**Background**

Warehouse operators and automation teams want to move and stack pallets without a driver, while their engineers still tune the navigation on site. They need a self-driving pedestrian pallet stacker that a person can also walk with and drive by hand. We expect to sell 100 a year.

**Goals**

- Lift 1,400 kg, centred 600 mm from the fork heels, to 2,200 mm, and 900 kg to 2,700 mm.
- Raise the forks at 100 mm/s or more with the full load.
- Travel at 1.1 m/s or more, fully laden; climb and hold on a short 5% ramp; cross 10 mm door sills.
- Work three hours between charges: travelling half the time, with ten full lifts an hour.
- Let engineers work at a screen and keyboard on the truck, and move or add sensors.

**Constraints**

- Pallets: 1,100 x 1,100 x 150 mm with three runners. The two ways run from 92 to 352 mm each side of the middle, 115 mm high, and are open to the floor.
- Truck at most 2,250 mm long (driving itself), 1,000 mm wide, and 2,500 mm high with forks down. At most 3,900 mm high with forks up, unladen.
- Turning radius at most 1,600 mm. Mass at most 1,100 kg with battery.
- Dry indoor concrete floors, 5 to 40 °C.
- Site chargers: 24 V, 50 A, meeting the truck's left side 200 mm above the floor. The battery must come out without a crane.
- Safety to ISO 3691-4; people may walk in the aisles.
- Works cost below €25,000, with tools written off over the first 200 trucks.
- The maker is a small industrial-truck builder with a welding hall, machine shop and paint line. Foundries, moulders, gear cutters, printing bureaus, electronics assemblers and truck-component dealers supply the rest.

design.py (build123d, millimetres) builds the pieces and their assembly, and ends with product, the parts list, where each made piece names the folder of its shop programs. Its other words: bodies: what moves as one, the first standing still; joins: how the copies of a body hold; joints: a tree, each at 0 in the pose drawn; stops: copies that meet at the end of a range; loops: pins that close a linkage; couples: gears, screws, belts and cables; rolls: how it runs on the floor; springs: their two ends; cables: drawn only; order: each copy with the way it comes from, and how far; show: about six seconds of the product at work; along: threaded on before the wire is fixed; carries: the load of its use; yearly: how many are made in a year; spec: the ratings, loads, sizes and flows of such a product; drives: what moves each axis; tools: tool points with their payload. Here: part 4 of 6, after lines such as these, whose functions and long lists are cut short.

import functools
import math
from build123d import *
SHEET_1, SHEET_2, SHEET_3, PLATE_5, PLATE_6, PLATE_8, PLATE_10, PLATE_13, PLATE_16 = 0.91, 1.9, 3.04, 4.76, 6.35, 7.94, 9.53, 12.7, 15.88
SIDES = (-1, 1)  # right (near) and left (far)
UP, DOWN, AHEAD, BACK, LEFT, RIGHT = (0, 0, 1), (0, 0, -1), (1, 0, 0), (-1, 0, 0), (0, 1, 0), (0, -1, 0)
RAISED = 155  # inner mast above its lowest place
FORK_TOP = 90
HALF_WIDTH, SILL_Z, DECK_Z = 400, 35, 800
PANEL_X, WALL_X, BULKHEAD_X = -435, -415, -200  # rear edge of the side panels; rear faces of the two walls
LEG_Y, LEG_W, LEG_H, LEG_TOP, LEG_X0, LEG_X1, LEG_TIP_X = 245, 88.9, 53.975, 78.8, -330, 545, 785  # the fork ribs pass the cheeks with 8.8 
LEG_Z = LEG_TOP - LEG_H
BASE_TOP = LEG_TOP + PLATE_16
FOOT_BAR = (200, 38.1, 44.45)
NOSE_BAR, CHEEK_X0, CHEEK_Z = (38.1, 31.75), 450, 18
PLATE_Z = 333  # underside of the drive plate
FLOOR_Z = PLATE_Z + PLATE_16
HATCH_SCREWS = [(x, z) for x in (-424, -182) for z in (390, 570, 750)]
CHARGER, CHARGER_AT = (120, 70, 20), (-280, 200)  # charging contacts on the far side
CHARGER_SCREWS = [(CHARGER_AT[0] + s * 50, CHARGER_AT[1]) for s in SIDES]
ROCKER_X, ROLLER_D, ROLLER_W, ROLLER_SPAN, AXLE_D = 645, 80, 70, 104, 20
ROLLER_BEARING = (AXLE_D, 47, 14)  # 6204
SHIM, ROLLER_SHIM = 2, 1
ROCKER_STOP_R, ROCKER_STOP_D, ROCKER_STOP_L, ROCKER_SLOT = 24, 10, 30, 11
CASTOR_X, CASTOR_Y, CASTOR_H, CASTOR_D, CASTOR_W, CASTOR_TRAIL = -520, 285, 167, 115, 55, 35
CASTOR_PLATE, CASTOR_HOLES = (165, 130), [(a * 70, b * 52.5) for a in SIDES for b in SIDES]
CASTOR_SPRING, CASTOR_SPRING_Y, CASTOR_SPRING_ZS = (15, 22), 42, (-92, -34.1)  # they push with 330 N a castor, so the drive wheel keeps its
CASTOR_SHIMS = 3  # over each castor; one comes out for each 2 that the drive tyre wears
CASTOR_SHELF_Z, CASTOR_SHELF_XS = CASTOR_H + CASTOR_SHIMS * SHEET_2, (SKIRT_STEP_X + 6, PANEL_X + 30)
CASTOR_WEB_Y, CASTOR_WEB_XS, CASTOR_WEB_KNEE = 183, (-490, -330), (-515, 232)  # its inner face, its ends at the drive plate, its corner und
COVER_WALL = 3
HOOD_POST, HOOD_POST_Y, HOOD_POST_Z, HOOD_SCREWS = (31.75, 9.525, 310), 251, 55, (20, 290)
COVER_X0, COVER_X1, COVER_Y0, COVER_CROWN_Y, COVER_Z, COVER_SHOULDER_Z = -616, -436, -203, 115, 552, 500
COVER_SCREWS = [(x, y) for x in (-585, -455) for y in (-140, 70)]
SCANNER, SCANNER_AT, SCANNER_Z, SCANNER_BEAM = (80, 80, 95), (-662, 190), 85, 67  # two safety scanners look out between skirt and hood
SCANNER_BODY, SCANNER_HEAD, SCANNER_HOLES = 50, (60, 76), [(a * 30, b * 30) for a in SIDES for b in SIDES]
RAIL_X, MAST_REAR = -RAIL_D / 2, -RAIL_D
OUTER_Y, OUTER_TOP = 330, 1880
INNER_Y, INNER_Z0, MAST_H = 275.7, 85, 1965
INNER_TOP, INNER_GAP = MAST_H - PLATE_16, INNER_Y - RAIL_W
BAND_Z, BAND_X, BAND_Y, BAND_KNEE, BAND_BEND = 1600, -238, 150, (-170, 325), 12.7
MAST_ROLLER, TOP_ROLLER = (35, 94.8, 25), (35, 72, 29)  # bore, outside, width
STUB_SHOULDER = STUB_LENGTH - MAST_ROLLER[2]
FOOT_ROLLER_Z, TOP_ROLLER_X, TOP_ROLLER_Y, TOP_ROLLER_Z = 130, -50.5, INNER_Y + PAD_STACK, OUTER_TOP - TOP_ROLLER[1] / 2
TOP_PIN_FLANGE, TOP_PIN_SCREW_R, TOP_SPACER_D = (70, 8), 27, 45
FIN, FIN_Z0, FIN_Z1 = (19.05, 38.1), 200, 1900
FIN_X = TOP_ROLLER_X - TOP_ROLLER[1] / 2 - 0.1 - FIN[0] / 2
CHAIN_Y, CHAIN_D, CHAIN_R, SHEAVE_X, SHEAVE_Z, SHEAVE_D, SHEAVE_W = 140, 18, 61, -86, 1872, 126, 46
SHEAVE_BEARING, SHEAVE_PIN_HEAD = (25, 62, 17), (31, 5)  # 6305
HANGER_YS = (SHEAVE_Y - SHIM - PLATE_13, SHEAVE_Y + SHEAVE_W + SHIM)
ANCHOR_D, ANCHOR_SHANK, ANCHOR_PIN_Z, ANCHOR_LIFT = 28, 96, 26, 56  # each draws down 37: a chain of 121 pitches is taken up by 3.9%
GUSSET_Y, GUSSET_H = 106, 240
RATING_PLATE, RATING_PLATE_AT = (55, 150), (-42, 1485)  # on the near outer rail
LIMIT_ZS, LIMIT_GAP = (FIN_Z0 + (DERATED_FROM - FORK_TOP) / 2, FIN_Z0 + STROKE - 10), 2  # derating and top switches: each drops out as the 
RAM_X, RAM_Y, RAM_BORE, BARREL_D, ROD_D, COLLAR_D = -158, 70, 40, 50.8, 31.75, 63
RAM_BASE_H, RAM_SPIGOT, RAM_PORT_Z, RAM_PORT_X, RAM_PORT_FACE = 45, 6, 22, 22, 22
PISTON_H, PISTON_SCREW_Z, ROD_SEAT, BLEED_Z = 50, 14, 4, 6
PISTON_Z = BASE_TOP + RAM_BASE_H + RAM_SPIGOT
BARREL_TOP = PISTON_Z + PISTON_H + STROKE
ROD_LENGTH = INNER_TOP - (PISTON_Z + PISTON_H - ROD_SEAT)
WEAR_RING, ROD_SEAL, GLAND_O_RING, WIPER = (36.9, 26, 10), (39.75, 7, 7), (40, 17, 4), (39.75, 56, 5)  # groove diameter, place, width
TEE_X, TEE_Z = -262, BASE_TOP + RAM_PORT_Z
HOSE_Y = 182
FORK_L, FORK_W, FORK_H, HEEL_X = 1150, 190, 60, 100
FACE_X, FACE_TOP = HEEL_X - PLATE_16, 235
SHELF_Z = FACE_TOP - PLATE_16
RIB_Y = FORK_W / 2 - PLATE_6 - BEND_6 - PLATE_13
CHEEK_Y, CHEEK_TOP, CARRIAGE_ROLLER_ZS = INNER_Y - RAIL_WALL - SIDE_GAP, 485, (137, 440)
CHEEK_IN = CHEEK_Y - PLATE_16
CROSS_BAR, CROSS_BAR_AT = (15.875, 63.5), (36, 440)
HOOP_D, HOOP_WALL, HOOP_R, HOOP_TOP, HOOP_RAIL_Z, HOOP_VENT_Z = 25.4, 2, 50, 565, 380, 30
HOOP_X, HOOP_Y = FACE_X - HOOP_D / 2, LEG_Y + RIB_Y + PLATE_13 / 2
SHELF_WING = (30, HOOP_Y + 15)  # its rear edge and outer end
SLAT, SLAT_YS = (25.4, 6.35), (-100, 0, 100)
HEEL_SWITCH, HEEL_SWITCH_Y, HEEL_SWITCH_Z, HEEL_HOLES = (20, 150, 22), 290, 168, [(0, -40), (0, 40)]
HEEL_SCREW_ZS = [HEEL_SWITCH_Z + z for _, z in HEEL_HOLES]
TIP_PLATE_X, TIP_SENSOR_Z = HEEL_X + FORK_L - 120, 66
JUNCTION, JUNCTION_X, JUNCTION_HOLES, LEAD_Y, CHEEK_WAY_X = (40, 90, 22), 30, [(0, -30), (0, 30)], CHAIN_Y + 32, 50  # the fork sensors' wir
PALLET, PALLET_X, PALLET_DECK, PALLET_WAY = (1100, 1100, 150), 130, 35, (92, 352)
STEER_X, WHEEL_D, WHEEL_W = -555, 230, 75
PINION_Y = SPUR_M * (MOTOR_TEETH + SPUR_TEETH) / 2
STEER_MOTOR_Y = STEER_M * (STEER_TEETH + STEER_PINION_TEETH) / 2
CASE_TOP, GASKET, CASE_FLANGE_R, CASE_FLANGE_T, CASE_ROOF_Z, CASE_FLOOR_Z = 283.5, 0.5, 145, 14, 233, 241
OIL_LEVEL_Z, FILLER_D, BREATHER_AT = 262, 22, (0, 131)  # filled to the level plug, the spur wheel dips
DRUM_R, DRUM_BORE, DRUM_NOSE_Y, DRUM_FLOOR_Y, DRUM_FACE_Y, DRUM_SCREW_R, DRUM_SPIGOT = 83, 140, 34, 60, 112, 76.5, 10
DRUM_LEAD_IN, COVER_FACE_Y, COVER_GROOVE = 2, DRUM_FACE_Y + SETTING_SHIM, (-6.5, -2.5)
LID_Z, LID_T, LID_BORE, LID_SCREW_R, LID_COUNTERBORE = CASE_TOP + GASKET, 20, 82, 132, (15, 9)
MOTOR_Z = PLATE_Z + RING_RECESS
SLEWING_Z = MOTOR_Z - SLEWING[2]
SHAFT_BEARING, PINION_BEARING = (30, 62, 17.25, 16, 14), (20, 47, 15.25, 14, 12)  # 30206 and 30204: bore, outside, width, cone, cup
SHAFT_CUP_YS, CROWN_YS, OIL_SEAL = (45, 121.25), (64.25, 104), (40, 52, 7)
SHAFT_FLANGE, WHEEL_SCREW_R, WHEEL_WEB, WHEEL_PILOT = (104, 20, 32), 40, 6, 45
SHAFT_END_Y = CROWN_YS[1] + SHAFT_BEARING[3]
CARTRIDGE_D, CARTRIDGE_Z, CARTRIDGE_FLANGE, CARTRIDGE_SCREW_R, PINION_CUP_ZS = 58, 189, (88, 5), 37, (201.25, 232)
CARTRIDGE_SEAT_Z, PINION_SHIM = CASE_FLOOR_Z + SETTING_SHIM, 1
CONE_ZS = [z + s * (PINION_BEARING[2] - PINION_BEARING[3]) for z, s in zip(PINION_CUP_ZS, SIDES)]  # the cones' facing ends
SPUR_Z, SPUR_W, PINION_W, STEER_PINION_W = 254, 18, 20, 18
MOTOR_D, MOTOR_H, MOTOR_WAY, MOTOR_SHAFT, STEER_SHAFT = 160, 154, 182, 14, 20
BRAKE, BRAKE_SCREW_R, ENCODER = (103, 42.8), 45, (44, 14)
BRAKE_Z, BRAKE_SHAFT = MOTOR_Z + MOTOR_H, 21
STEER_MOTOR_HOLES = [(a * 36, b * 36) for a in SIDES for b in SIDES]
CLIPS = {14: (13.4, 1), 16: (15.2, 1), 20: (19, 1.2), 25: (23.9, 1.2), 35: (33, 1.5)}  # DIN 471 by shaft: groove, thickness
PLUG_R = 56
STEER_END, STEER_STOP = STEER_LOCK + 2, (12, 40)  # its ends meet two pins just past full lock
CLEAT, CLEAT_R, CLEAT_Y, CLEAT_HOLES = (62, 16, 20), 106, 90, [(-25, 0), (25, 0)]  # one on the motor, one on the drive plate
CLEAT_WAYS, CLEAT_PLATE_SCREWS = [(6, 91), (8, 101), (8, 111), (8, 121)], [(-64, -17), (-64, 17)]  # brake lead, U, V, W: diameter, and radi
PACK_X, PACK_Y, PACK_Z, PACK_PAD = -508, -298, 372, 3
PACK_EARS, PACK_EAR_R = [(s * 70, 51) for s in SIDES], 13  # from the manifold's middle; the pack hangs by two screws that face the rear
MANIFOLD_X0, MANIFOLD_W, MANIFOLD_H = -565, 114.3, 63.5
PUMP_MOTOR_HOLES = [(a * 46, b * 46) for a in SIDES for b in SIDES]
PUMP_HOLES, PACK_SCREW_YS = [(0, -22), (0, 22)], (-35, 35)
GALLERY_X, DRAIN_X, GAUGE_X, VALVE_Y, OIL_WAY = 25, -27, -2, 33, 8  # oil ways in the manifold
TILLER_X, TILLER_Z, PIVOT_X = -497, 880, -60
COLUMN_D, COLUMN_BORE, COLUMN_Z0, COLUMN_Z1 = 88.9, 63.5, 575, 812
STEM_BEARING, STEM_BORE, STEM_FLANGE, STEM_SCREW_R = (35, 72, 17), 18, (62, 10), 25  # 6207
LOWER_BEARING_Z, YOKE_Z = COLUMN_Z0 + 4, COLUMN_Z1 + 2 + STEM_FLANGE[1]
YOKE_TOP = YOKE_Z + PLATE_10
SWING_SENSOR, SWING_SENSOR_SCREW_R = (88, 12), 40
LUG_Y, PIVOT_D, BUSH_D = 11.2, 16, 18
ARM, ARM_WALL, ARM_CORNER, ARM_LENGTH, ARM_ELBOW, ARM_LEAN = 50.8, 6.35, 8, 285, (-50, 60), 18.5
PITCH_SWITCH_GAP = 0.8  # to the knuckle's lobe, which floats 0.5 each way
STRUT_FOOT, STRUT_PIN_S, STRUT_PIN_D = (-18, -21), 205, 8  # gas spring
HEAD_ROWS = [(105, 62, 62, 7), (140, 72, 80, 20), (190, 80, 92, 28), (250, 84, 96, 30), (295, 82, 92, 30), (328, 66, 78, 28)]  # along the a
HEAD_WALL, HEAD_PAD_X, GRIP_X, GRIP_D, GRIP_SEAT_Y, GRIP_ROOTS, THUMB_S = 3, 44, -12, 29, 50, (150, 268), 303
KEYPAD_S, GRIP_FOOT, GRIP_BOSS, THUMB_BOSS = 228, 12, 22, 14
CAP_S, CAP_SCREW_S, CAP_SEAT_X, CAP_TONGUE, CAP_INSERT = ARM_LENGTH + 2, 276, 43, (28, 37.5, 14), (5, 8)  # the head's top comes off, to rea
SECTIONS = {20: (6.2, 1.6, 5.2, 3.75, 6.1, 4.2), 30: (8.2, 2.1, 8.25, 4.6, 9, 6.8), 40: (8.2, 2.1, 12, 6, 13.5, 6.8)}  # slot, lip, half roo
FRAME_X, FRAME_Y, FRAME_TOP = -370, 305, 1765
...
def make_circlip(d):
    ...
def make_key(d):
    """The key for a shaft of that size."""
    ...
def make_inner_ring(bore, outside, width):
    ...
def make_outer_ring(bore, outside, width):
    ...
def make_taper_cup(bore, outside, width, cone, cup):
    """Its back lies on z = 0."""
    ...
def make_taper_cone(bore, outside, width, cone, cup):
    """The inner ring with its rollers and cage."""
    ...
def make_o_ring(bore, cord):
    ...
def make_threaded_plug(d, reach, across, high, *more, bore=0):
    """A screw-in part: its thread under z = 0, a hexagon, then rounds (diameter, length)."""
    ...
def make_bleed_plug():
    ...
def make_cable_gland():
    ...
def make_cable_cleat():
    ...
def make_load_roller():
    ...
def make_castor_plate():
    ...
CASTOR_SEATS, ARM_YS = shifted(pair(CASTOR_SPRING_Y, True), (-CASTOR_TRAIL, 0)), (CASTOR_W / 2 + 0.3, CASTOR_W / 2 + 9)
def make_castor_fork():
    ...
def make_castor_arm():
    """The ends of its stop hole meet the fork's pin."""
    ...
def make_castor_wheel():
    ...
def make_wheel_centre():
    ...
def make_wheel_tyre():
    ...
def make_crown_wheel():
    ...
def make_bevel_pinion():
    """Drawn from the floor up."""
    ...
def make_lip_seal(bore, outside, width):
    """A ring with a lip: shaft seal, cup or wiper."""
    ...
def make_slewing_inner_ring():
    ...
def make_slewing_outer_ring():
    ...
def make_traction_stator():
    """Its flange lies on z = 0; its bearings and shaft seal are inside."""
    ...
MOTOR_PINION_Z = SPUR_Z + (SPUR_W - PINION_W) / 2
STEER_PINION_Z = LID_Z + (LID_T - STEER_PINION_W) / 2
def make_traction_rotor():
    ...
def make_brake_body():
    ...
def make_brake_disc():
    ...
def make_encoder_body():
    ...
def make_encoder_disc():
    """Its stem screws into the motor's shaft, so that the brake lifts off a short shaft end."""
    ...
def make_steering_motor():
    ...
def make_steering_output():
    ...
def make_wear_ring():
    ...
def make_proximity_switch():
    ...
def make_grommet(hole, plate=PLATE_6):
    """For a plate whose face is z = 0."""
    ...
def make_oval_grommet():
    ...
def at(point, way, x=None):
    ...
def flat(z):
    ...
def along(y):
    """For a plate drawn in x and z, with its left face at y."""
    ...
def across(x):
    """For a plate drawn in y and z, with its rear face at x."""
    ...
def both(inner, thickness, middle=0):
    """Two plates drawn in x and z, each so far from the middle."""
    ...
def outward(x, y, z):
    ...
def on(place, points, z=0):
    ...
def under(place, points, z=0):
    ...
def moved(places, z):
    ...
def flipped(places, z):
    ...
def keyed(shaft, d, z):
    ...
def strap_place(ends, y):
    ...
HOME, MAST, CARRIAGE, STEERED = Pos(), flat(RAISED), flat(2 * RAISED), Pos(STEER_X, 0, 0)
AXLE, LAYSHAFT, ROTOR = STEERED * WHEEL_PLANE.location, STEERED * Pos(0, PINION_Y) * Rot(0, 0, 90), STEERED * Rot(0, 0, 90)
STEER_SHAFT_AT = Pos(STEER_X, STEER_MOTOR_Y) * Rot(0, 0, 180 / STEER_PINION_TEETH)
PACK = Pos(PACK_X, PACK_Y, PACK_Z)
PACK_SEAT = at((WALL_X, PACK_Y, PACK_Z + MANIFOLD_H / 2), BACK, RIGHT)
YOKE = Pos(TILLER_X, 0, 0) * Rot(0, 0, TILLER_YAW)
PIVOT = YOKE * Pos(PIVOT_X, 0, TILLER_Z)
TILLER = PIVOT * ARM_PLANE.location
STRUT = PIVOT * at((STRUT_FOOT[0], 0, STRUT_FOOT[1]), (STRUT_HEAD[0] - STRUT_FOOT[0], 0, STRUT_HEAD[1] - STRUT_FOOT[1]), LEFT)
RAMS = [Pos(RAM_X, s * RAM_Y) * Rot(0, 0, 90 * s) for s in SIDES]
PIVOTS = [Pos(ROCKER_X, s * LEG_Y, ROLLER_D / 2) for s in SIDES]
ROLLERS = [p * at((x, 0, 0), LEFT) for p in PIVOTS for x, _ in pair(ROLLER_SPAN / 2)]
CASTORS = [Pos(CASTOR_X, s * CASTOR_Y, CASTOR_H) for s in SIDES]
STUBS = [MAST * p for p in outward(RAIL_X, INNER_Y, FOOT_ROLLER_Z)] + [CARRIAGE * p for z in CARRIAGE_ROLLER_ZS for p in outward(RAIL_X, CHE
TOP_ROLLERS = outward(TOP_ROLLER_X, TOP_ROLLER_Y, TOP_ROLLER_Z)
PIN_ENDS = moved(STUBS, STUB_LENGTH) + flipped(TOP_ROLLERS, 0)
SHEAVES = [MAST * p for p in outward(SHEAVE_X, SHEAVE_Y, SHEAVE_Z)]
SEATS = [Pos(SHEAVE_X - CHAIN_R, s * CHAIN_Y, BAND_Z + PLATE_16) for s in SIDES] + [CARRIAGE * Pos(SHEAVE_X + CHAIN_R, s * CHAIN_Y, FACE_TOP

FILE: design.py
ON_WALL = at((WALL_X, 0, 0), BACK, RIGHT)
SCANNERS = [Pos(SCANNER_AT[0], s * SCANNER_AT[1], SCANNER_Z) for s in SIDES]
CLEATS = [STEERED * Pos(-CLEAT_R, CLEAT_Y, FLOOR_Z), STEERED * Pos(-CLEAT_R, 0, BRAKE_Z + PLATE_6)]


def on_wall(spot):
    return ON_WALL * Pos(-spot[0], spot[1])


MONITOR_PLACE = along(FRAME_Y - 15 - SHEET_3) * Pos(*MONITOR_AT)
SENSOR_PLACE = along(-10 - SENSOR_SPACER) * Pos(*SENSOR_BOARD_AT)
CHARGER_PLACE = at((CHARGER_AT[0], HALF_WIDTH, CHARGER_AT[1]), LEFT)
CONVERTER_PLACE = Pos(*CONVERTER_AT, TRAY_Z - PLATE_5) * Rot(180, 0, 0)
JUNCTION_PLACE = CARRIAGE * at((JUNCTION_X, 0, SHELF_Z), DOWN)
GRIP_SEATS = [TILLER * p for s in GRIP_ROOTS for p in outward(GRIP_X, GRIP_SEAT_Y + GRIP_FOOT, s)]
CAP_SEATS = [TILLER * at((s * CAP_SEAT_X, 0, CAP_SCREW_S), (s, 0, 0)) for s in SIDES]
COVER_SEATS, HOOD_SEATS = on(HOME, COVER_SCREWS, COVER_Z), [hood_flat(s, HOOD_POST_Z + z).location for s in SIDES for z in HOOD_SCREWS]
PITCH_SWITCH_PLACE = PIVOT * at((PITCH_SWITCH_AT[0], ARM / 2 - PITCH_SWITCH_GAP, PITCH_SWITCH_AT[1]), RIGHT)

LIMIT_SEATS = [at((FIN_X, OUTER_Y, z), LEFT) for z in LIMIT_ZS]
TIP_PLATES = [CARRIAGE * at((TIP_PLATE_X, s * LEG_Y, TIP_SENSOR_Z), AHEAD) for s in SIDES]
IMU_PLACE = at((sum(IMU_XS) / 2, 0, BOOM_Z - 10), DOWN)
SWITCH_BOX_PLACE = on_wall(SWITCH_BOX_AT) * Rot(0, 0, 90)
IO_Z, POLE_TOP = DECK_Z + IO_SPACER, Pos(FRAME_X, 0, LIDAR_Z)

FEET = on(Pos(FRAME_X, 0), pair(FRAME_Y, True), DECK_Z)
RAIL_SEATS = [at((x, s * FRAME_FACE, z), (0, s, 0), way) for x, z, way in ((FRAME_X, SHELF_RAIL_Z, AHEAD), (FRAME_X, TOP_RAIL_Z, AHEAD), (GUARD_RAIL_X, TIE_Z, UP)) for s in SIDES]
TIE_SEATS = [at((FRAME_X - 15, s * FRAME_Y, TIE_Z), BACK) for s in SIDES]
POST_SEATS = [at((POST_X - 20, s * POST_Y, z), BACK, UP) for s in SIDES for z in POST_SCREW_ZS]

# Faces of the profiles where a screw goes into a hammer nut; x runs along the groove.
TRAY_SLOTS = [at((FRAME_X, -FRAME_FACE, z), RIGHT, UP) for z in TRAY_SCREW_ZS]
SLOTS_30 = [
    at((FRAME_X, -FRAME_FACE, NEAR_BRACE[0][1]), RIGHT, UP),
    at((FRAME_X, FRAME_FACE, FAR_BRACE[0][1]), LEFT, UP),
    *[at((FRAME_X, FRAME_Y - 15, z), RIGHT, UP) for z in BACK_PANEL_SCREW_ZS],
    *[at((x, s * FRAME_FACE, TIE_Z), (0, s, 0)) for s, brace in zip(SIDES, (NEAR_BRACE, FAR_BRACE)) for x in (brace[1][0], JOINT_PLATE_XS[0])],
    *[at((POST_X, s * FRAME_FACE, TIE_Z), (0, s, 0), UP) for s in SIDES],
    *[at((FRAME_X, y, SHELF_RAIL_Z + 15), UP, LEFT) for y in SHELF_SCREW_YS],
    *[at((GUARD_X, s * 200, TIE_Z), BACK) for s in SIDES],
    at((FRAME_X, -STAY_Y - 18, TOP_RAIL_Z + 15), UP, LEFT),
]
SLOTS_20 = [at((FRAME_X, -10, STAY_Z + 18), RIGHT, UP), at((FRAME_X, 10, BOOM_BRACE[0][1]), LEFT, UP), at((BOOM_BRACE[1][0], 10, BOOM_Z), LEFT), *[at((x, 0, BOOM_Z - 10), DOWN) for x in IMU_XS]]
BOARD_SLOTS = [at((FRAME_X, -10, SENSOR_BOARD_AT[1] + z), RIGHT, UP) for _, z in SENSOR_HOLES]

SCREWS = {
    "Rocker set screw": ("ISO4026 M6x10", [p * at((0, s * (LEG_W + PLATE_13) / 2, -AXLE_D / 2 - 9.97), DOWN) for p in PIVOTS for s in SIDES]),
    "Castor screw": ("ISO4762 M10x30", [q for p in CASTORS for q in under(p, CASTOR_HOLES, -13)]),
    "Wheel bolt": ("ISO4017 M10x25", under(AXLE, WHEEL_SCREWS, WHEEL_WEB)),
    "Shaft end bolt": ("ISO4017 M10x20", [AXLE * flat(SHAFT_END_Y + PLATE_5)]),
    "Cartridge screw": ("ISO4762 M6x16", on(STEERED * Pos(0, PINION_Y), CARTRIDGE_SCREWS, CARTRIDGE_SEAT_Z + CARTRIDGE_FLANGE[1])),
    "Case cover screw": ("ISO4762 M6x20", on(AXLE, DRUM_SCREWS, COVER_FACE_Y + 10)),
    "Lid screw": ("ISO4762 M8x30", on(STEERED, LID_SCREWS[:-2], LID_Z + LID_T)),
    "Home screw": ("ISO4762 M8x45", on(STEERED, LID_SCREWS[-2:], LID_Z + LID_T + PLATE_13)),
    "Inner ring screw": ("ISO4762 M8x55", under(STEERED, INNER_RING_SCREWS, LID_Z + 9)),
    "Outer ring screw": ("ISO10642 M8x30", on(STEERED, OUTER_RING_SCREWS, FLOOR_Z)),
    "Brake screw": ("ISO4762 M5x50", on(STEERED, BRAKE_SCREWS, BRAKE_Z + BRAKE[1])),
    "Encoder screw": ("ISO4762 M3x8", on(STEERED, ENCODER_SCREWS, BRAKE_Z + BRAKE[1] + 3)),
    "Cleat plate screw": ("ISO4762 M5x16", on(STEERED, CLEAT_PLATE_SCREWS, BRAKE_Z + PLATE_6)),
    "Cleat screw": ("ISO4762 M5x25", [q for p in CLEATS for q in on(p, CLEAT_HOLES, CLEAT[2])]),
    "Steering motor screw": ("ISO4762 M6x20", on(Pos(STEER_X, STEER_MOTOR_Y), STEER_MOTOR_HOLES, FLOOR_Z + 10)),
    "Piston screw": ("ISO4762 M12x55", flipped(RAMS, PISTON_Z + RAISED + PISTON_SCREW_Z)),
    "Rod screw": ("ISO10642 M12x40", moved(RAMS, MAST_H + RAISED)),
    "Cylinder bolt": ("ISO4017 M10x20", flipped(RAMS, LEG_TOP - PLATE_5)),
    "Top roller screw": ("ISO4762 M8x20", [q for p in TOP_ROLLERS for q in on(p, TOP_PIN_SCREWS, OUTER_Y - TOP_ROLLER_Y + TOP_PIN_FLANGE[1])]),
    "Pump screw": ("ISO4762 M8x90", under(PACK, PUMP_HOLES, -77)),
    "Pump motor screw": ("ISO4762 M6x18", on(PACK, PUMP_MOTOR_HOLES, MANIFOLD_H + 8)),
    "Manifold screw": ("ISO10642 M8x25", under(PACK_SEAT, [(y, 0) for y in PACK_SCREW_YS], PACK_PAD)),
    "Pack screw": ("ISO4762 M8x20", on(PACK_SEAT, PACK_EARS, PACK_PAD + PLATE_10)),
    "Tee screw": ("ISO4762 M6x25", [at((TEE_X + 22, 0, LEG_TOP), DOWN)]),
    "Wire encoder screw": ("ISO4762 M5x25", under(Pos(RAM_X, 0), WIRE_ENCODER_HOLES, LEG_TOP)),
    "Heel switch screw": ("ISO4762 M6x25", [CARRIAGE * at((FACE_X, s * HEEL_SWITCH_Y, z), BACK) for s in SIDES for z in HEEL_SCREW_ZS]),
    "Junction screw": ("ISO4762 M5x12", on(JUNCTION_PLACE, JUNCTION_HOLES, 4)),
    "Yoke screw": ("ISO4762 M6x18", on(YOKE, pair(STEM_SCREW_R), YOKE_TOP)),
    "Swing sensor screw": ("ISO7380 M4x20", under(Pos(TILLER_X, 0), pair(SWING_SENSOR_SCREW_R), COLUMN_Z0 - SWING_SENSOR[1])),
    "Grip screw": ("ISO4762 M6x45", moved(GRIP_SEATS, 1.6)),
    "Cap screw": ("ISO7380 M4x12", CAP_SEATS),
    "Traction drive screw": ("ISO4762 M6x16", on(on_wall(TRACTION_DRIVE_AT), TRACTION_HOLES, PLATE_6 + 4)),
    "Wall unit screw": ("ISO4762 M5x10", [p for spot in CONTACTOR_ATS for p in on(on_wall(spot), CONTACTOR_HOLES, 4)] + on(on_wall(FUSE_AT), FUSE_HOLES, 4) + on(on_wall(CONTROL_FUSE_AT), CONTROL_FUSE_HOLES, 4) + on(on_wall(BRANCH_FUSES_AT), BRANCH_FUSES_HOLES, 4)),
    "Steering drive screw": ("ISO4762 M5x12", on(Pos(*STEER_DRIVE_AT), STEER_DRIVE_HOLES, FLOOR_Z + 4)),
    "Horn screw": ("ISO4762 M6x30", [on_wall(HORN_AT) * flat(22)]),
    "Scanner screw": ("ISO4762 M5x12", [q for p in SCANNERS for q in under(p, SCANNER_HOLES, -PLATE_6)]),
    "Charger screw": ("ISO4762 M6x10", [at((x, HALF_WIDTH + 4, z), LEFT) for x, z in CHARGER_SCREWS]),
    "Relay screw": ("ISO4762 M5x10", on(Pos(*RELAY_AT), RELAY_HOLES, DECK_Z + 4)),
    "IO board screw": ("ISO4762 M3x6", on(Pos(*IO_BOARD_AT), IO_HOLES, IO_Z + BOARD_T)),
    "Console screw": ("ISO7380 M5x8", on(Pos(*CONSOLE_AT), CONSOLE_HOLES, DECK_Z + SHEET_2) + on(SWITCH_BOX_PLACE, SWITCH_BOX_HOLES, SHEET_2)),
    "Upright screw": ("ISO10642 M8x30", flipped(FEET, 0)),
    "Foot screw": ("ISO4762 M8x16", [q for p in FEET for q in on(p, FOOT_HOLES, PLATE_10)]),
    "Rail screw": ("ISO4762 M8x55", moved(RAIL_SEATS, PLATE_6)),
    "Tie screw": ("ISO4762 M8x55", moved(TIE_SEATS, PLATE_6)),
    "Post screw": ("ISO4762 M8x55", moved(POST_SEATS, PLATE_6)),
    "Tray screw": ("ISO7380 M6x12", moved(TRAY_SLOTS, PLATE_5)),
    "Slot screw": ("ISO7380 M6x10", moved(SLOTS_30, SHEET_3)),
    "Small slot screw": ("ISO7380 M5x8", moved(SLOTS_20, SHEET_3)),
    "Sensor board screw": ("ISO4762 M3x12", moved(BOARD_SLOTS, SENSOR_SPACER + BOARD_T)),
    "Pole screw": ("ISO4762 M5x65", [at((FRAME_X, 0, TOP_RAIL_Z - 17), DOWN)]),
    "Mount screw": ("ISO10642 M5x65", [POLE_TOP]),
    "Lidar screw": ("ISO4762 M4x12", under(POLE_TOP, polar(LIDAR_SCREW_R, 4, 45), -PLATE_5)),
    "Camera screw": ("ISO4762 M5x35", [at((BOOM_X0 - 22, 0, BOOM_Z), BACK)]),
    "Monitor screw": ("ISO10642 M4x10", under(MONITOR_PLACE, VESA_HOLES, -SHEET_3)),
    "Shelf screw": ("ISO7380 M4x10", under(HOME, SHELF_UNIT_SCREWS, SHELF_TOP - SHEET_3)),
    "Converter screw": ("ISO7380 M4x10", on(Pos(*CONVERTER_AT), CONVERTER_HOLES, TRAY_Z)),
    "Keyboard screw": ("ISO7380 M4x10", under(Pos(*KEYBOARD_AT), KEYBOARD_HOLES, TRAY_Z - PLATE_5)),
    "Guard screw": ("ISO7380 M6x16", [at((GUARD_X, y, DECK_Z + 28), AHEAD) for y in GUARD_SCREW_YS]),
    "Angle screw": ("ISO7380 M6x10", [Pos(GUARD_X - SHEET_3 - 28, y, DECK_Z + SHEET_3) for y in GUARD_SCREW_YS]),
    "Battery bolt": ("ISO4017 M10x20", [at((x, HALF_WIDTH + SHEET_3, z), LEFT) for x, z in BATTERY_SCREWS]),
    "Battery stop": ("ISO4762 M10x30", [Pos(*BATTERY_STOP_AT, DECK_Z)]),
    "Hatch screw": ("ISO7380 M6x10", [at((x, HALF_WIDTH + SHEET_3, z), LEFT) for x, z in HATCH_SCREWS]),
    "Cover screw": ("ISO7380 M6x12", moved(COVER_SEATS, 1.6)),
    "Hood screw": ("ISO7380 M6x16", moved(HOOD_SEATS, 1.6)),
}

PLACES = {
    **{name: places for name, (_, places) in SCREWS.items()},
    # chassis and outer mast
    "Base plate": [flat(LEG_TOP)],
    "Leg": [at((LEG_X0, s * LEG_Y, LEG_Z + LEG_H / 2), AHEAD) for s in SIDES],
    "Mast foot": [at((-FOOT_BAR[0], s * (LEG_Y + (LEG_W + FOOT_BAR[1]) / 2), LEG_TOP - FOOT_BAR[2] / 2), AHEAD) for s in SIDES],
    "Leg cheek": [p * q for p in PIVOTS for q in both(LEG_W / 2, PLATE_13)],
    "Leg nose": [at((LEG_TIP_X - 3 - NOSE_BAR[0] / 2, s * LEG_Y - LEG_W / 2, LEG_TOP - NOSE_BAR[1] / 2), LEFT) for s in SIDES],
    "Near outer rail": [Pos(RAIL_X, -OUTER_Y, LEG_TOP)],
    "Far outer rail": [Pos(RAIL_X, OUTER_Y, LEG_TOP) * Rot(0, 0, 180)],
    "Rating plate": [along(-OUTER_Y) * Pos(*RATING_PLATE_AT)],
    "Tie band": [flat(BAND_Z)],
    "Anchor shelf": [flat(BAND_Z)],
    "Shelf gusset": [flat(BAND_Z + PLATE_16) * p for p in both(GUSSET_Y, PLATE_8)],
    "Bulkhead": [across(BULKHEAD_X)],
    "Drive plate": [flat(PLATE_Z)],
    "Rear wall": [across(WALL_X)],
    "Near panel": [HOME],
    "Far panel": [HOME],
    "Deck": [flat(DECK_Z - PLATE_6)],
    "Skirt": [HOME],
    "Castor shelf": [flat(CASTOR_SHELF_Z + PLATE_13) * Rot(180, 0, 0), flat(CASTOR_SHELF_Z)],
    "Castor web": both(CASTOR_WEB_Y, PLATE_8),
    "Scanner shelf": [flat(SCANNER_Z) * Rot(180, 0, 0), flat(SCANNER_Z - PLATE_6)],
    "Hood post": [hood_flat(s, HOOD_POST_Z).location * flat(-COVER_WALL - HOOD_POST[1] / 2) * Rot(-90, 0, 0) for s in SIDES],
    "Cover bracket": [flat(COVER_Z - COVER_WALL - PLATE_10)],
    "Column web": [along(PLATE_13 / 2)],
    "Tiller column": [Pos(TILLER_X, 0, COLUMN_Z0)],
    "Battery hatch": [along(HALF_WIDTH + SHEET_3)],
    "Rear hood": [HOME],
    "Top cover": [HOME],
    "Cover washer": COVER_SEATS + HOOD_SEATS,
    "Small grommet": [*on(HOME, DECK_WAYS, DECK_Z), *[at((BULKHEAD_X + PLATE_6, s * HOSE_Y, TEE_Z), AHEAD) for s in SIDES]],
    "Deep grommet": [*on(HOME, PLATE_WAYS, FLOOR_Z), *[CARRIAGE * at((CHEEK_WAY_X, s * CHEEK_IN, HEEL_SWITCH_Z), (0, -s, 0)) for s in SIDES]],
    "Oval grommet": [on_wall(WALL_WAY)],
    "Cable gland": [Pos(SHEAVE_X - CHAIN_R, LEAD_Y, BAND_Z + PLATE_16), CARRIAGE * Pos(SHEAVE_X + CHAIN_R, LEAD_Y, FACE_TOP)],
    # load rollers and castors
    "Rocker": [p * q for p in PIVOTS for q in both(ROLLER_W / 2 + ROLLER_SHIM, PLATE_8)],
    "Rocker pin": [p * at((0, 0, 0), LEFT) for p in PIVOTS],
    "Rocker stop": [p * q for p in PIVOTS for q in outward(0, LEG_W / 2 + PLATE_13 - ROCKER_STOP_L, ROCKER_STOP_R)],
    "Roller axle": ROLLERS,
    "Load roller": ROLLERS,
    **dict.fromkeys(["Roller bearing inner ring", "Roller bearing outer ring"], [p * Rot(turn, 0, 0) * flat(ROLLER_W / 2 - ROLLER_BEARING[2]) for p in ROLLERS for turn in (180, 0)]),
    "Roller shim": [p * Rot(turn, 0, 0) * flat(ROLLER_W / 2) for p in ROLLERS for turn in (180, 0)],
    "Castor plate": CASTORS,
    "Castor shim": [p * flat(k * SHEET_2) for p in CASTORS for k in range(CASTOR_SHIMS)],
    "Castor fork": CASTORS,
    "Castor arm": CASTORS,
    "Castor spring": [q for p in CASTORS for q in on(p, CASTOR_SEATS, CASTOR_SPRING_ZS[0])],
    "Castor wheel": [p * at((-CASTOR_TRAIL, 0, CASTOR_D / 2 - CASTOR_H), LEFT) for p in CASTORS],
    # drive unit
    "Gear case": [STEERED],
    "Case gasket": [STEERED * flat(CASE_TOP)],
    "Case dowel": on(STEERED, LID_DOWELS, CASE_TOP - 12),
    "Case cover": [AXLE * flat(COVER_FACE_Y)],
    "Cover shim": [AXLE * flat(DRUM_FACE_Y)],
    "Cover O-ring": [AXLE * flat(COVER_FACE_Y + sum(COVER_GROOVE) / 2)],
    "Breather plug": on(STEERED, [BREATHER_AT], LID_Z + LID_T),
    "Oil plug": [AXLE * Pos(0, PLUG_R, COVER_FACE_Y + 10), STEERED * FILLER_PLANE.location],
    "Shaft seal": [AXLE * flat(SHAFT_CUP_YS[0] - OIL_SEAL[2] - 3)],
    **dict.fromkeys(["Shaft bearing cup", "Shaft bearing cone"], [AXLE * flat(SHAFT_CUP_YS[0]), *flipped([AXLE], SHAFT_CUP_YS[1])]),
    "Wheel shaft": [AXLE],
    "Crown shim": [AXLE * flat(SHAFT_CUP_YS[0] + SHAFT_BEARING[2])],
    "Crown key": [keyed(AXLE, SHAFT_BEARING[0], sum(CROWN_YS) / 2)],
    "Crown wheel": [AXLE],
    "End washer": [AXLE * flat(SHAFT_END_Y), *flipped(RAMS, LEG_TOP)],
    "Wheel centre": [AXLE],
    "Wheel tyre": [AXLE],
    "Bevel pinion": [LAYSHAFT],
    "Pinion cartridge": [STEERED * Pos(0, PINION_Y, CARTRIDGE_SEAT_Z)],
    "Cartridge shim": [STEERED * Pos(0, PINION_Y, CASE_FLOOR_Z)],
    "Pinion spacer": [LAYSHAFT * flat(CONE_ZS[0])],
    "Pinion shim": [LAYSHAFT * flat(CONE_ZS[1] - PINION_SHIM)],
    **dict.fromkeys(["Pinion bearing cup", "Pinion bearing cone"], [*flipped([LAYSHAFT], PINION_CUP_ZS[0]), LAYSHAFT * flat(PINION_CUP_ZS[1])]),
    "Spur key": [keyed(LAYSHAFT, PINION_BEARING[0], SPUR_Z + 7)],
    "Spur wheel": [LAYSHAFT * flat(SPUR_Z)],
    "Pinion nut": [LAYSHAFT * flat(SPUR_Z + SPUR_W)],
    "Steering gear": [STEERED * flat(LID_Z)],
    **dict.fromkeys(["Slewing inner ring", "Slewing outer ring"], [STEERED * flat(SLEWING_Z)]),
    "Traction stator": [STEERED * flat(MOTOR_Z)],
    "Traction rotor": [ROTOR * flat(MOTOR_Z)],
    "Motor key": [keyed(ROTOR, MOTOR_SHAFT, z) for z in (MOTOR_PINION_Z + PINION_W / 2, BRAKE_Z + 11)],
    "Motor pinion": [ROTOR * flat(MOTOR_PINION_Z)],
    "Motor circlip": [ROTOR * flat(MOTOR_PINION_Z - CLIPS[MOTOR_SHAFT][1])],
    "Brake body": [STEERED * flat(BRAKE_Z)],
    "Brake disc": [ROTOR * flat(BRAKE_Z)],
    "Encoder body": [STEERED * flat(BRAKE_Z + BRAKE[1])],
    "Encoder disc": [ROTOR * flat(BRAKE_Z + BRAKE_SHAFT)],
    "Steering motor": [Pos(STEER_X, STEER_MOTOR_Y, FLOOR_Z)],
    "Steering output": [STEER_SHAFT_AT * flat(FLOOR_Z)],
    "Steering key": [keyed(STEER_SHAFT_AT, STEER_SHAFT, STEER_PINION_Z + STEER_PINION_W / 2)],
    "Steering pinion": [STEER_SHAFT_AT * flat(STEER_PINION_Z)],
    "Steering circlip": [STEER_SHAFT_AT * flat(STEER_PINION_Z - CLIPS[STEER_SHAFT][1])],
    "Steering cam": [STEERED * flat(LID_Z + LID_T)],
    "Steering stop": on(STEERED, STEER_STOPS, FLOOR_Z - STEER_STOP[1]),
    "Cleat plate": [STEERED * flat(BRAKE_Z)],
    "Cable cleat": CLEATS,
    "Home switch": [Pos(*HOME_AT, LID_Z + LID_T + PLATE_13 + LIMIT_GAP)],
    "Switch nut": [Pos(*HOME_AT, FLOOR_Z), *LIMIT_SEATS, *moved(TIP_PLATES, PLATE_6)],
    # cylinders and power pack
    "Cylinder base": moved(RAMS, BASE_TOP),
    "Cylinder barrel": moved(RAMS, BASE_TOP + RAM_BASE_H),
    "Cylinder collar": moved(RAMS, BARREL_TOP),
    "Cylinder gland": moved(RAMS, BARREL_TOP),
    "Bleed plug": [p * at((-COLLAR_D / 2, 0, BARREL_TOP + BLEED_Z), BACK) for p in RAMS],
    "Gland O-ring": moved(RAMS, BARREL_TOP + GLAND_O_RING[1] + GLAND_O_RING[2] / 2),
    "Rod seal": flipped(RAMS, BARREL_TOP + ROD_SEAL[1] + ROD_SEAL[2]),
    "Rod wiper": moved(RAMS, BARREL_TOP + WIPER[1]),
    "Piston": moved(RAMS, PISTON_Z + RAISED),
    "Wear ring": moved(RAMS, PISTON_Z + RAISED + WEAR_RING[1] + 0.15),
    "Piston rod": moved(RAMS, INNER_TOP + RAISED - ROD_LENGTH),
    "Burst valve": outward(RAM_X, RAM_Y + RAM_PORT_X, TEE_Z),
    "Hose tee": [Pos(TEE_X, 0, BASE_TOP)],
    "Manifold": [PACK],
    "Pack pad": [PACK_SEAT],
    "Pack bracket": [PACK_SEAT * flat(PACK_PAD)],
    "Pressure sensor": [PACK * manifold_face(LEFT, GAUGE_X).location],
    "Pump motor": [PACK * flat(MANIFOLD_H)],
    "Gear pump": [PACK],
    "Oil tank": [Pos(PACK_X, PACK_Y)],
    "Tank clamp": [PACK * flat(-12)],
    **{name: [PACK * cavity.location] for name, cavity in zip(["Check valve", "Relief valve", "Lowering valve"], VALVE_FACES)},
    "Hose elbow": [PACK * manifold_face(LEFT, GALLERY_X).location * Rot(0, 0, 35)],
    # inner mast, rollers and chains
    "Inner rail": [MAST * Pos(RAIL_X, s * INNER_Y, INNER_Z0) * Rot(0, 0, 90 + 90 * s) for s in SIDES],
    "Rail fin": [MAST * Pos(FIN_X, s * (INNER_Y + FIN[1] / 2), FIN_Z0) for s in SIDES],
    "Lower tie": [MAST * flat(INNER_Z0 + 15) * across(MAST_REAR)],
    "Upper tie": [MAST * across(MAST_REAR)],
    "Top plate": [MAST * flat(INNER_TOP)],
    "Sheave hanger": [MAST * Pos(SHEAVE_X, 0, SHEAVE_Z) * p for y in HANGER_YS for p in both(y, PLATE_13)],
    "Roller stub": STUBS,
    **dict.fromkeys(["Mast roller inner ring", "Mast roller outer ring"], moved(STUBS, STUB_SHOULDER)),
    **dict.fromkeys(["Top roller pin", "Top roller inner ring", "Top roller outer ring"], TOP_ROLLERS),
    "Top roller spacer": moved(TOP_ROLLERS, TOP_ROLLER[2]),
    "Wear pad": moved(PIN_ENDS, SHIM),
    "Pad shim": PIN_ENDS,
    "Sheave": SHEAVES,
    **dict.fromkeys(["Sheave bearing inner ring", "Sheave bearing outer ring"], [q for p in SHEAVES for q in (*flipped([p], SHEAVE_BEARING[2]), p * flat(SHEAVE_W - SHEAVE_BEARING[2]))]),
    "Sheave shim": [q for p in SHEAVES for q in (*flipped([p], 0), p * flat(SHEAVE_W))],
    "Sheave pin": moved(SHEAVES, -SHIM - PLATE_13),
    "Sheave circlip": moved(SHEAVES, SHEAVE_W + SHIM + PLATE_13),
    "Chain anchor": moved(SEATS, ANCHOR_LIFT),
    "Anchor pin": [p * at((0, -ANCHOR_D / 2, ANCHOR_LIFT + ANCHOR_PIN_Z), LEFT) for p in SEATS],
    "Anchor circlip": [p * at((0, ANCHOR_D / 2 + 0.2, ANCHOR_LIFT + ANCHOR_PIN_Z), LEFT) for p in SEATS],
    "Anchor nut": [nut for p in SEATS for nut in (p, *flipped([p], -PLATE_16))],
    "Limit switch": moved(LIMIT_SEATS, INNER_Y + FIN[1] + LIMIT_GAP - OUTER_Y),
    "Wire encoder": [Pos(RAM_X, 0, BASE_TOP)],
    "Wire eye": [MAST * at((RAM_X, 0, INNER_TOP), DOWN)],
    # carriage
    "Face plate": [CARRIAGE * across(FACE_X)],
    "Fork": [CARRIAGE * Pos(HEEL_X, s * LEG_Y, FORK_TOP) for s in SIDES],
    "Fork rib": [CARRIAGE * p for s in SIDES for p in both(RIB_Y, PLATE_13, s * LEG_Y)],
    "Heel doubler": [CARRIAGE * p for s in SIDES for p in both(RIB_Y - PLATE_10, PLATE_10, s * LEG_Y)],
    "Tip plate": TIP_PLATES,
    "Tip sensor": [CARRIAGE * at((TIP_PLATE_X + 14, s * LEG_Y, TIP_SENSOR_Z), BACK) for s in SIDES],
    "Carriage cheek": [CARRIAGE * p for p in both(CHEEK_IN, PLATE_16)],

    "Chain shelf": [CARRIAGE * flat(SHELF_Z)],
    "Shelf wing": [CARRIAGE * Pos(0, y, SHELF_Z) for y in (-SHELF_WING[1], CHEEK_Y)],
    "Cross bar": [CARRIAGE * at((CROSS_BAR_AT[0], -CHEEK_IN, CROSS_BAR_AT[1]), LEFT)],
    "Backrest hoop": [CARRIAGE * Pos(HOOP_X, 0, FACE_TOP)],
    "Backrest rail": [CARRIAGE * at((FACE_X + SLAT[1] / 2, -HOOP_Y - 8, HOOP_RAIL_Z), LEFT, UP)],
    "Backrest slat": [CARRIAGE * Pos(HOOP_X, y, FACE_TOP) for y in SLAT_YS],
    "Heel switch": [CARRIAGE * at((HEEL_X, s * HEEL_SWITCH_Y, HEEL_SWITCH_Z), AHEAD) for s in SIDES],
    "Junction box": [JUNCTION_PLACE],
    "Pallet": [CARRIAGE * Pos(PALLET_X + PALLET[0] / 2, 0, FORK_TOP + PALLET_DECK - PALLET[2])],
    # tiller
    **dict.fromkeys(["Stem bearing inner ring", "Stem bearing outer ring"], [*flipped([YOKE], LOWER_BEARING_Z + STEM_BEARING[2]), YOKE * flat(COLUMN_Z1 - STEM_BEARING[2])]),
    "Tiller stem": [YOKE * flat(YOKE_Z)],
    "Stem circlip": [YOKE * flat(LOWER_BEARING_Z - CLIPS[STEM_BEARING[0]][1])],
    "Swing sensor": [Pos(TILLER_X, 0, COLUMN_Z0 - SWING_SENSOR[1])],
    "Swing sensor ring": [YOKE * flat(COLUMN_Z0 - SWING_SENSOR[1] + 1)],
    "Yoke disc": [YOKE * flat(YOKE_Z)],
    "Yoke lug": [PIVOT * p for p in both(LUG_Y, PLATE_13)],
    "Pivot bush": [PIVOT * p for p in outward(0, LUG_Y + PLATE_13, 0)],
    "Pitch switch": [PITCH_SWITCH_PLACE],
    "Pitch switch nut": [PITCH_SWITCH_PLACE * flat(ARM / 2 - PITCH_SWITCH_GAP - LUG_Y)],
    "Tiller stop": [PIVOT * at((STOP_PIN_AT[0], -30, STOP_PIN_AT[1]), LEFT)],
    "Strut foot pin": [PIVOT * at((STRUT_FOOT[0], -22.5, STRUT_FOOT[1]), LEFT)],
    "Strut head pin": [TILLER * at((0, -25, STRUT_PIN_S), LEFT)],
    "Gas spring rod": [STRUT],
    "Gas spring tube": [STRUT],
    "Tiller knuckle": [PIVOT * p for p in both(ARM / 2, PLATE_6)],
    "Tiller pin": [PIVOT * at((0, -ARM / 2 - PLATE_6, 0), LEFT)],
    "Tiller circlip": [PIVOT * at((0, ARM / 2 + PLATE_6, 0), LEFT)],
    "Tiller arm": [TILLER],
    "Tiller head": [TILLER],
    "Head cap": [TILLER],
    "Cap insert": moved(CAP_SEATS, CAP_TONGUE[1] - CAP_SEAT_X),
    "Tiller grip": [TILLER * at((GRIP_X, 0, 0), (s, 0, 0), (0, s, 0)) for s in SIDES],
    "Grip washer": GRIP_SEATS,
    "Reversing pad": [TILLER * flat(HEAD_ROWS[-1][0])],
    "Thumb wheel": [TILLER * p for p in outward(0, GRIP_SEAT_Y, THUMB_S)],
    "Reversing pad nut": flipped([TILLER], HEAD_ROWS[-1][0] - HEAD_WALL),
    "Thumb wheel nut": [TILLER * p for p in flipped(outward(0, GRIP_SEAT_Y, THUMB_S), -THUMB_BOSS)],
    "Keypad": [TILLER * at((HEAD_PAD_X, 0, KEYPAD_S), AHEAD)],
    # electrics
    "Battery": [Pos(*BATTERY_AT, BATTERY_Z)],
    "Battery guide": [flat(FLOOR_Z) * across(x) for x in (BAY_XS[0], BAY_XS[1] - PLATE_8)],
    **dict.fromkeys(["Bed roller", "Bed axle"], [at((BATTERY_AT[0], y, BED_Z), AHEAD) for y in BED_YS]),
    "Heat plate": [on_wall(TRACTION_DRIVE_AT)],
    "Traction drive": [on_wall(TRACTION_DRIVE_AT) * flat(PLATE_6)],
    "Steering drive": [Pos(*STEER_DRIVE_AT, FLOOR_Z)],
    "Contactor": [on_wall(spot) for spot in CONTACTOR_ATS],
    "Main fuse": [on_wall(FUSE_AT)],
    "Control fuse": [on_wall(CONTROL_FUSE_AT)],
    "Branch fuses": [on_wall(BRANCH_FUSES_AT)],
    "Horn": [on_wall(HORN_AT)],
    "Charging contacts": [CHARGER_PLACE],
    "Safety relay": [Pos(*RELAY_AT, DECK_Z)],
    "Safety scanner": SCANNERS,
    "IO spacer": on(Pos(*IO_BOARD_AT), IO_HOLES, DECK_Z),
    "IO board": [Pos(*IO_BOARD_AT, IO_Z)],
    "Console": [Pos(*CONSOLE_AT, DECK_Z)],
    "Switch box": [SWITCH_BOX_PLACE],
    "Stop button": on(SWITCH_BOX_PLACE, [STOP_AT], SWITCH_BOX[2]) + on(HOME, DECK_STOPS, DECK_Z),
    "Reset button": on(SWITCH_BOX_PLACE, [RESET_AT], SWITCH_BOX[2]),
    "Key switch": on(SWITCH_BOX_PLACE, [KEY_AT], SWITCH_BOX[2]),
    "Mode switch": on(SWITCH_BOX_PLACE, [MODE_AT], SWITCH_BOX[2]),
    "Switch ring": under(SWITCH_BOX_PLACE, [STOP_AT, KEY_AT, MODE_AT, RESET_AT], SWITCH_BOX[2] - SHEET_2) + under(HOME, DECK_STOPS, DECK_Z - PLATE_6),
    # frame and what it carries
    "Upright": moved(FEET, PLATE_10),
    "Upright foot": FEET,
    "Slot washer": RAIL_SEATS + TIE_SEATS + POST_SEATS,
    "Cross rail": [at((x, -FRAME_SPAN / 2, z), LEFT) for x, z in ((FRAME_X, SHELF_RAIL_Z), (GUARD_RAIL_X, TIE_Z))],
    "Top rail": [at((FRAME_X, -FRAME_SPAN / 2, TOP_RAIL_Z), LEFT)],
    "Frame tie": [at((FRAME_X + 15, s * FRAME_Y, TIE_Z), AHEAD) for s in SIDES],
    "Frame post": on(Pos(POST_X, 0), pair(POST_Y, True), POST_Z0),
    "Joint plate": [p * Pos(JOINT_PLATE_XS[0], TIE_Z) for p in both(FRAME_FACE, SHEET_3)],
    "Near brace": [strap_place(NEAR_BRACE, -FRAME_FACE)],
    "Far brace": [strap_place(FAR_BRACE, FRAME_FACE + SHEET_3)],
    "Sensor boom": [at((BOOM_X0, 0, BOOM_Z), AHEAD)],
    "Boom brace": [strap_place(BOOM_BRACE, 10 + SHEET_3)],
    "Lidar pole": [Pos(FRAME_X, 0, POLE_Z0)],
    "Pole washer": [at((FRAME_X, 0, TOP_RAIL_Z - 15), DOWN)],
    "Pole stay": [Pos(FRAME_X, 0, TOP_RAIL_Z + 15)],
    "Hammer nut": moved(TRAY_SLOTS + SLOTS_30, -SECTIONS[30][1]),
    "Small hammer nut": moved(SLOTS_20, -SECTIONS[20][1]),
    "Board hammer nut": moved(BOARD_SLOTS, -SECTIONS[20][1]),
    "Sensor board spacer": BOARD_SLOTS,
    "Sensor board": [SENSOR_PLACE],
    "Lidar mount": [Pos(FRAME_X, 0, POLE_Z1)],
    "Lidar plate": [POLE_TOP * flat(-PLATE_5)],
    "Lidar base": [POLE_TOP],
    "Lidar window": [POLE_TOP * flat(LIDAR_HS[0])],
    "Lidar cap": [POLE_TOP * flat(LIDAR_HS[0] + LIDAR_HS[1])],
    "Camera": [at((BOOM_X0, 0, BOOM_Z), BACK)],
    "Inertial unit": [IMU_PLACE],
    "Monitor panel": [along(FRAME_Y - 15)],
    "Monitor": [MONITOR_PLACE],
    "Monitor screen": [MONITOR_PLACE * flat(MONITOR[2] - 4)],
    "Computer shelf": [flat(SHELF_TOP - SHEET_3)],
    "Computer": [Pos(*COMPUTER_AT, SHELF_TOP)],
    "Radio": [Pos(*RADIO_AT, SHELF_TOP)],
    "Shelf fuses": [Pos(*SHELF_FUSES_AT, SHELF_TOP)],
    "Keyboard tray": [HOME],
    "Keyboard": [Pos(*KEYBOARD_AT, TRAY_Z)],
    "Converter": [CONVERTER_PLACE],
    "Converter lamp": [CONVERTER_PLACE * at((70, CONVERTER[1] / 2, 45), LEFT)],
    "Mast guard": [across(GUARD_X - SHEET_3)],
    "Guard angle": [Pos(GUARD_X - SHEET_3, 0, DECK_Z)],
    "Guard nut": [at((GUARD_X - 2 * SHEET_3, y, DECK_Z + 28), BACK) for y in GUARD_SCREW_YS],
}


def placed(name, piece=None):
    piece = make_screw(SCREWS[name][0]) if name in SCREWS else piece
    return [place * piece for place in PLACES[name]]


if __name__ == "__main__":
    assembly = Compound(children=[
        *placed("Base plate", make_base_plate()),  # Base plate
        *placed("Leg", make_leg()),  # Leg
        *placed("Mast foot", make_mast_foot()),  # Mast foot
        *placed("Leg cheek", make_leg_cheek()),  # Leg cheek
        *placed("Leg nose", make_leg_nose()),  # Leg nose
        *placed("Near outer rail", make_near_outer_rail()),  # Near outer rail
        *placed("Far outer rail", make_far_outer_rail()),  # Far outer rail
        *placed("Rating plate", make_rating_plate()),  # Rating plate
        *placed("Tie band", make_tie_band()),  # Tie band
        *placed("Anchor shelf", make_anchor_shelf()),  # Anchor shelf
        *placed("Shelf gusset", make_shelf_gusset()),  # Shelf gusset
        *placed("Bulkhead", make_bulkhead()),  # Bulkhead
        *placed("Drive plate", make_drive_plate()),  # Drive plate
        *placed("Rear wall", make_rear_wall()),  # Rear wall
        *placed("Near panel", make_near_panel()),  # Near panel
        *placed("Far panel", make_far_panel()),  # Far panel
        *placed("Deck", make_deck()),  # Deck
        *placed("Skirt", make_skirt()),  # Skirt
        *placed("Castor shelf", make_castor_shelf()),  # Castor shelf
        *placed("Castor web", make_castor_web()),  # Castor web
        *placed("Scanner shelf", make_scanner_shelf()),  # Scanner shelf
        *placed("Hood post", make_hood_post()),  # Hood post
        *placed("Cover bracket", make_cover_bracket()),  # Cover bracket
        *placed("Column web", make_column_web()),  # Column web
        *placed("Tiller column", make_tiller_column()),  # Tiller column
        *placed("Battery hatch", make_battery_hatch()),  # Battery hatch
        *placed("Rear hood", make_rear_hood()),  # Rear hood
        *placed("Top cover", make_top_cover()),  # Top cover
        *placed("Cover washer", make_washer(6.4, 18, 1.6)),  # Cover washer
        *placed("Small grommet", make_grommet(GROMMET)),  # Small grommet
        *placed("Deep grommet", make_grommet(GROMMET, PLATE_16)),  # Deep grommet
        *placed("Oval grommet", make_oval_grommet()),  # Oval grommet
        *placed("Cable gland", make_cable_gland()),  # Cable gland
        *placed("Rocker", make_rocker()),  # Rocker
        *placed("Rocker pin", make_rocker_pin()),  # Rocker pin
        *placed("Rocker stop", make_dowel(ROCKER_STOP_D, ROCKER_STOP_L)),  # Rocker stop
        *placed("Roller axle", make_roller_axle()),  # Roller axle
        *placed("Load roller", make_load_roller()),  # Load roller
        *placed("Roller bearing inner ring", make_inner_ring(*ROLLER_BEARING)),  # Roller bearing inner ring
        *placed("Roller bearing outer ring", make_outer_ring(*ROLLER_BEARING)),  # Roller bearing outer ring
        *placed("Roller shim", make_washer(AXLE_D + 0.1, 26, ROLLER_SHIM)),  # Roller shim
        *placed("Castor plate", make_castor_plate()),  # Castor plate
        *placed("Castor shim", make_castor_shim()),  # Castor shim
        *placed("Castor fork", make_castor_fork()),  # Castor fork
        *placed("Castor arm", make_castor_arm()),  # Castor arm
        *placed("Castor spring", make_washer(*CASTOR_SPRING, CASTOR_SPRING_ZS[1] - CASTOR_SPRING_ZS[0])),  # Castor spring
        *placed("Castor wheel", make_castor_wheel()),  # Castor wheel
        *placed("Gear case", make_gear_case()),  # Gear case
        *placed("Case gasket", make_case_gasket()),  # Case gasket
        *placed("Case dowel", make_dowel(8, 24)),  # Case dowel
        *placed("Case cover", make_case_cover()),  # Case cover
        *placed("Cover shim", make_cover_shim()),  # Cover shim
        *placed("Cover O-ring", make_o_ring(135, 3)),  # Cover O-ring
        *placed("Breather plug", make_threaded_plug(10, 8, 13, 6, (10, 5))),  # Breather plug
        *placed("Oil plug", make_threaded_plug(10, 8, 13, 6)),  # Oil plug
        *placed("Shaft seal", make_lip_seal(*OIL_SEAL)),  # Shaft seal
        *placed("Shaft bearing cup", make_taper_cup(*SHAFT_BEARING)),  # Shaft bearing cup
        *placed("Shaft bearing cone", make_taper_cone(*SHAFT_BEARING)),  # Shaft bearing cone
        *placed("Wheel shaft", make_wheel_shaft()),  # Wheel shaft
        *placed("Crown shim", make_washer(SHAFT_BEARING[0], 42, SHIM)),  # Crown shim
        *placed("Crown key", make_key(SHAFT_BEARING[0])),  # Crown key
        *placed("Crown wheel", make_crown_wheel()),  # Crown wheel
        *placed("End washer", make_end_washer()),  # End washer
        *placed("Wheel centre", make_wheel_centre()),  # Wheel centre
        *placed("Wheel tyre", make_wheel_tyre()),  # Wheel tyre
        *placed("Bevel pinion", make_bevel_pinion()),  # Bevel pinion
        *placed("Pinion cartridge", make_pinion_cartridge()),  # Pinion cartridge
        *placed("Cartridge shim", make_cartridge_shim()),  # Cartridge shim
        *placed("Pinion spacer", make_pinion_spacer()),  # Pinion spacer
        *placed("Pinion shim", make_washer(PINION_BEARING[0] + 0.1, 28, PINION_SHIM)),  # Pinion shim
        *placed("Pinion bearing cup", make_taper_cup(*PINION_BEARING)),  # Pinion bearing cup
        *placed("Pinion bearing cone", make_taper_cone(*PINION_BEARING)),  # Pinion bearing cone
        *placed("Spur key", make_key(PINION_BEARING[0])),  # Spur key
        *placed("Spur wheel", make_spur_wheel()),  # Spur wheel
        *placed("Pinion nut", make_shaft_nut(17, 28, 7.4)),  # Pinion nut
        *placed("Steering gear", make_steering_gear()),  # Steering gear
        *placed("Slewing inner ring", make_slewing_inner_ring()),  # Slewing inner ring
        *placed("Slewing outer ring", make_slewing_outer_ring()),  # Slewing outer ring
        *placed("Traction stator", make_traction_stator()),  # Traction stator
        *placed("Traction rotor", make_traction_rotor()),  # Traction rotor
        *placed("Motor key", make_key(MOTOR_SHAFT)),  # Motor key
        *placed("Motor pinion", make_motor_pinion()),  # Motor pinion
        *placed("Motor circlip", make_circlip(MOTOR_SHAFT)),  # Motor circlip
        *placed("Brake body", make_brake_body()),  # Brake body
        *placed("Brake disc", make_brake_disc()),  # Brake disc
        *placed("Encoder body", make_encoder_body()),  # Encoder body
        *placed("Encoder disc", make_encoder_disc()),  # Encoder disc
        *placed("Steering motor", make_steering_motor()),  # Steering motor
        *placed("Steering output", make_steering_output()),  # Steering output
        *placed("Steering key", make_key(STEER_SHAFT)),  # Steering key
        *placed("Steering pinion", make_steering_pinion()),  # Steering pinion
        *placed("Steering circlip", make_circlip(STEER_SHAFT)),  # Steering circlip
        *placed("Steering cam", make_steering_cam()),  # Steering cam
        *placed("Steering stop", make_dowel(*STEER_STOP)),  # Steering stop
        *placed("Cleat plate", make_cleat_plate()),  # Cleat plate
        *placed("Cable cleat", make_cable_cleat()),  # Cable cleat
        *placed("Home switch", make_proximity_switch()),  # Home switch
        *placed("Switch nut", make_nut(12, 18, 6)),  # Switch nut
        *placed("Cylinder base", make_cylinder_base()),  # Cylinder base
        *placed("Cylinder barrel", make_cylinder_barrel()),  # Cylinder barrel
        *placed("Cylinder collar", make_cylinder_collar()),  # Cylinder collar
        *placed("Cylinder gland", make_cylinder_gland()),  # Cylinder gland
        *placed("Bleed plug", make_bleed_plug()),  # Bleed plug
        *placed("Gland O-ring", make_o_ring(GLAND_O_RING[0], 3)),  # Gland O-ring
        *placed("Rod seal", make_lip_seal(ROD_D - 0.8, ROD_SEAL[0], ROD_SEAL[2])),  # Rod seal
        *placed("Rod wiper", make_lip_seal(ROD_D - 0.6, WIPER[0], WIPER[2])),  # Rod wiper
        *placed("Piston", make_piston()),  # Piston
        *placed("Wear ring", make_wear_ring()),  # Wear ring
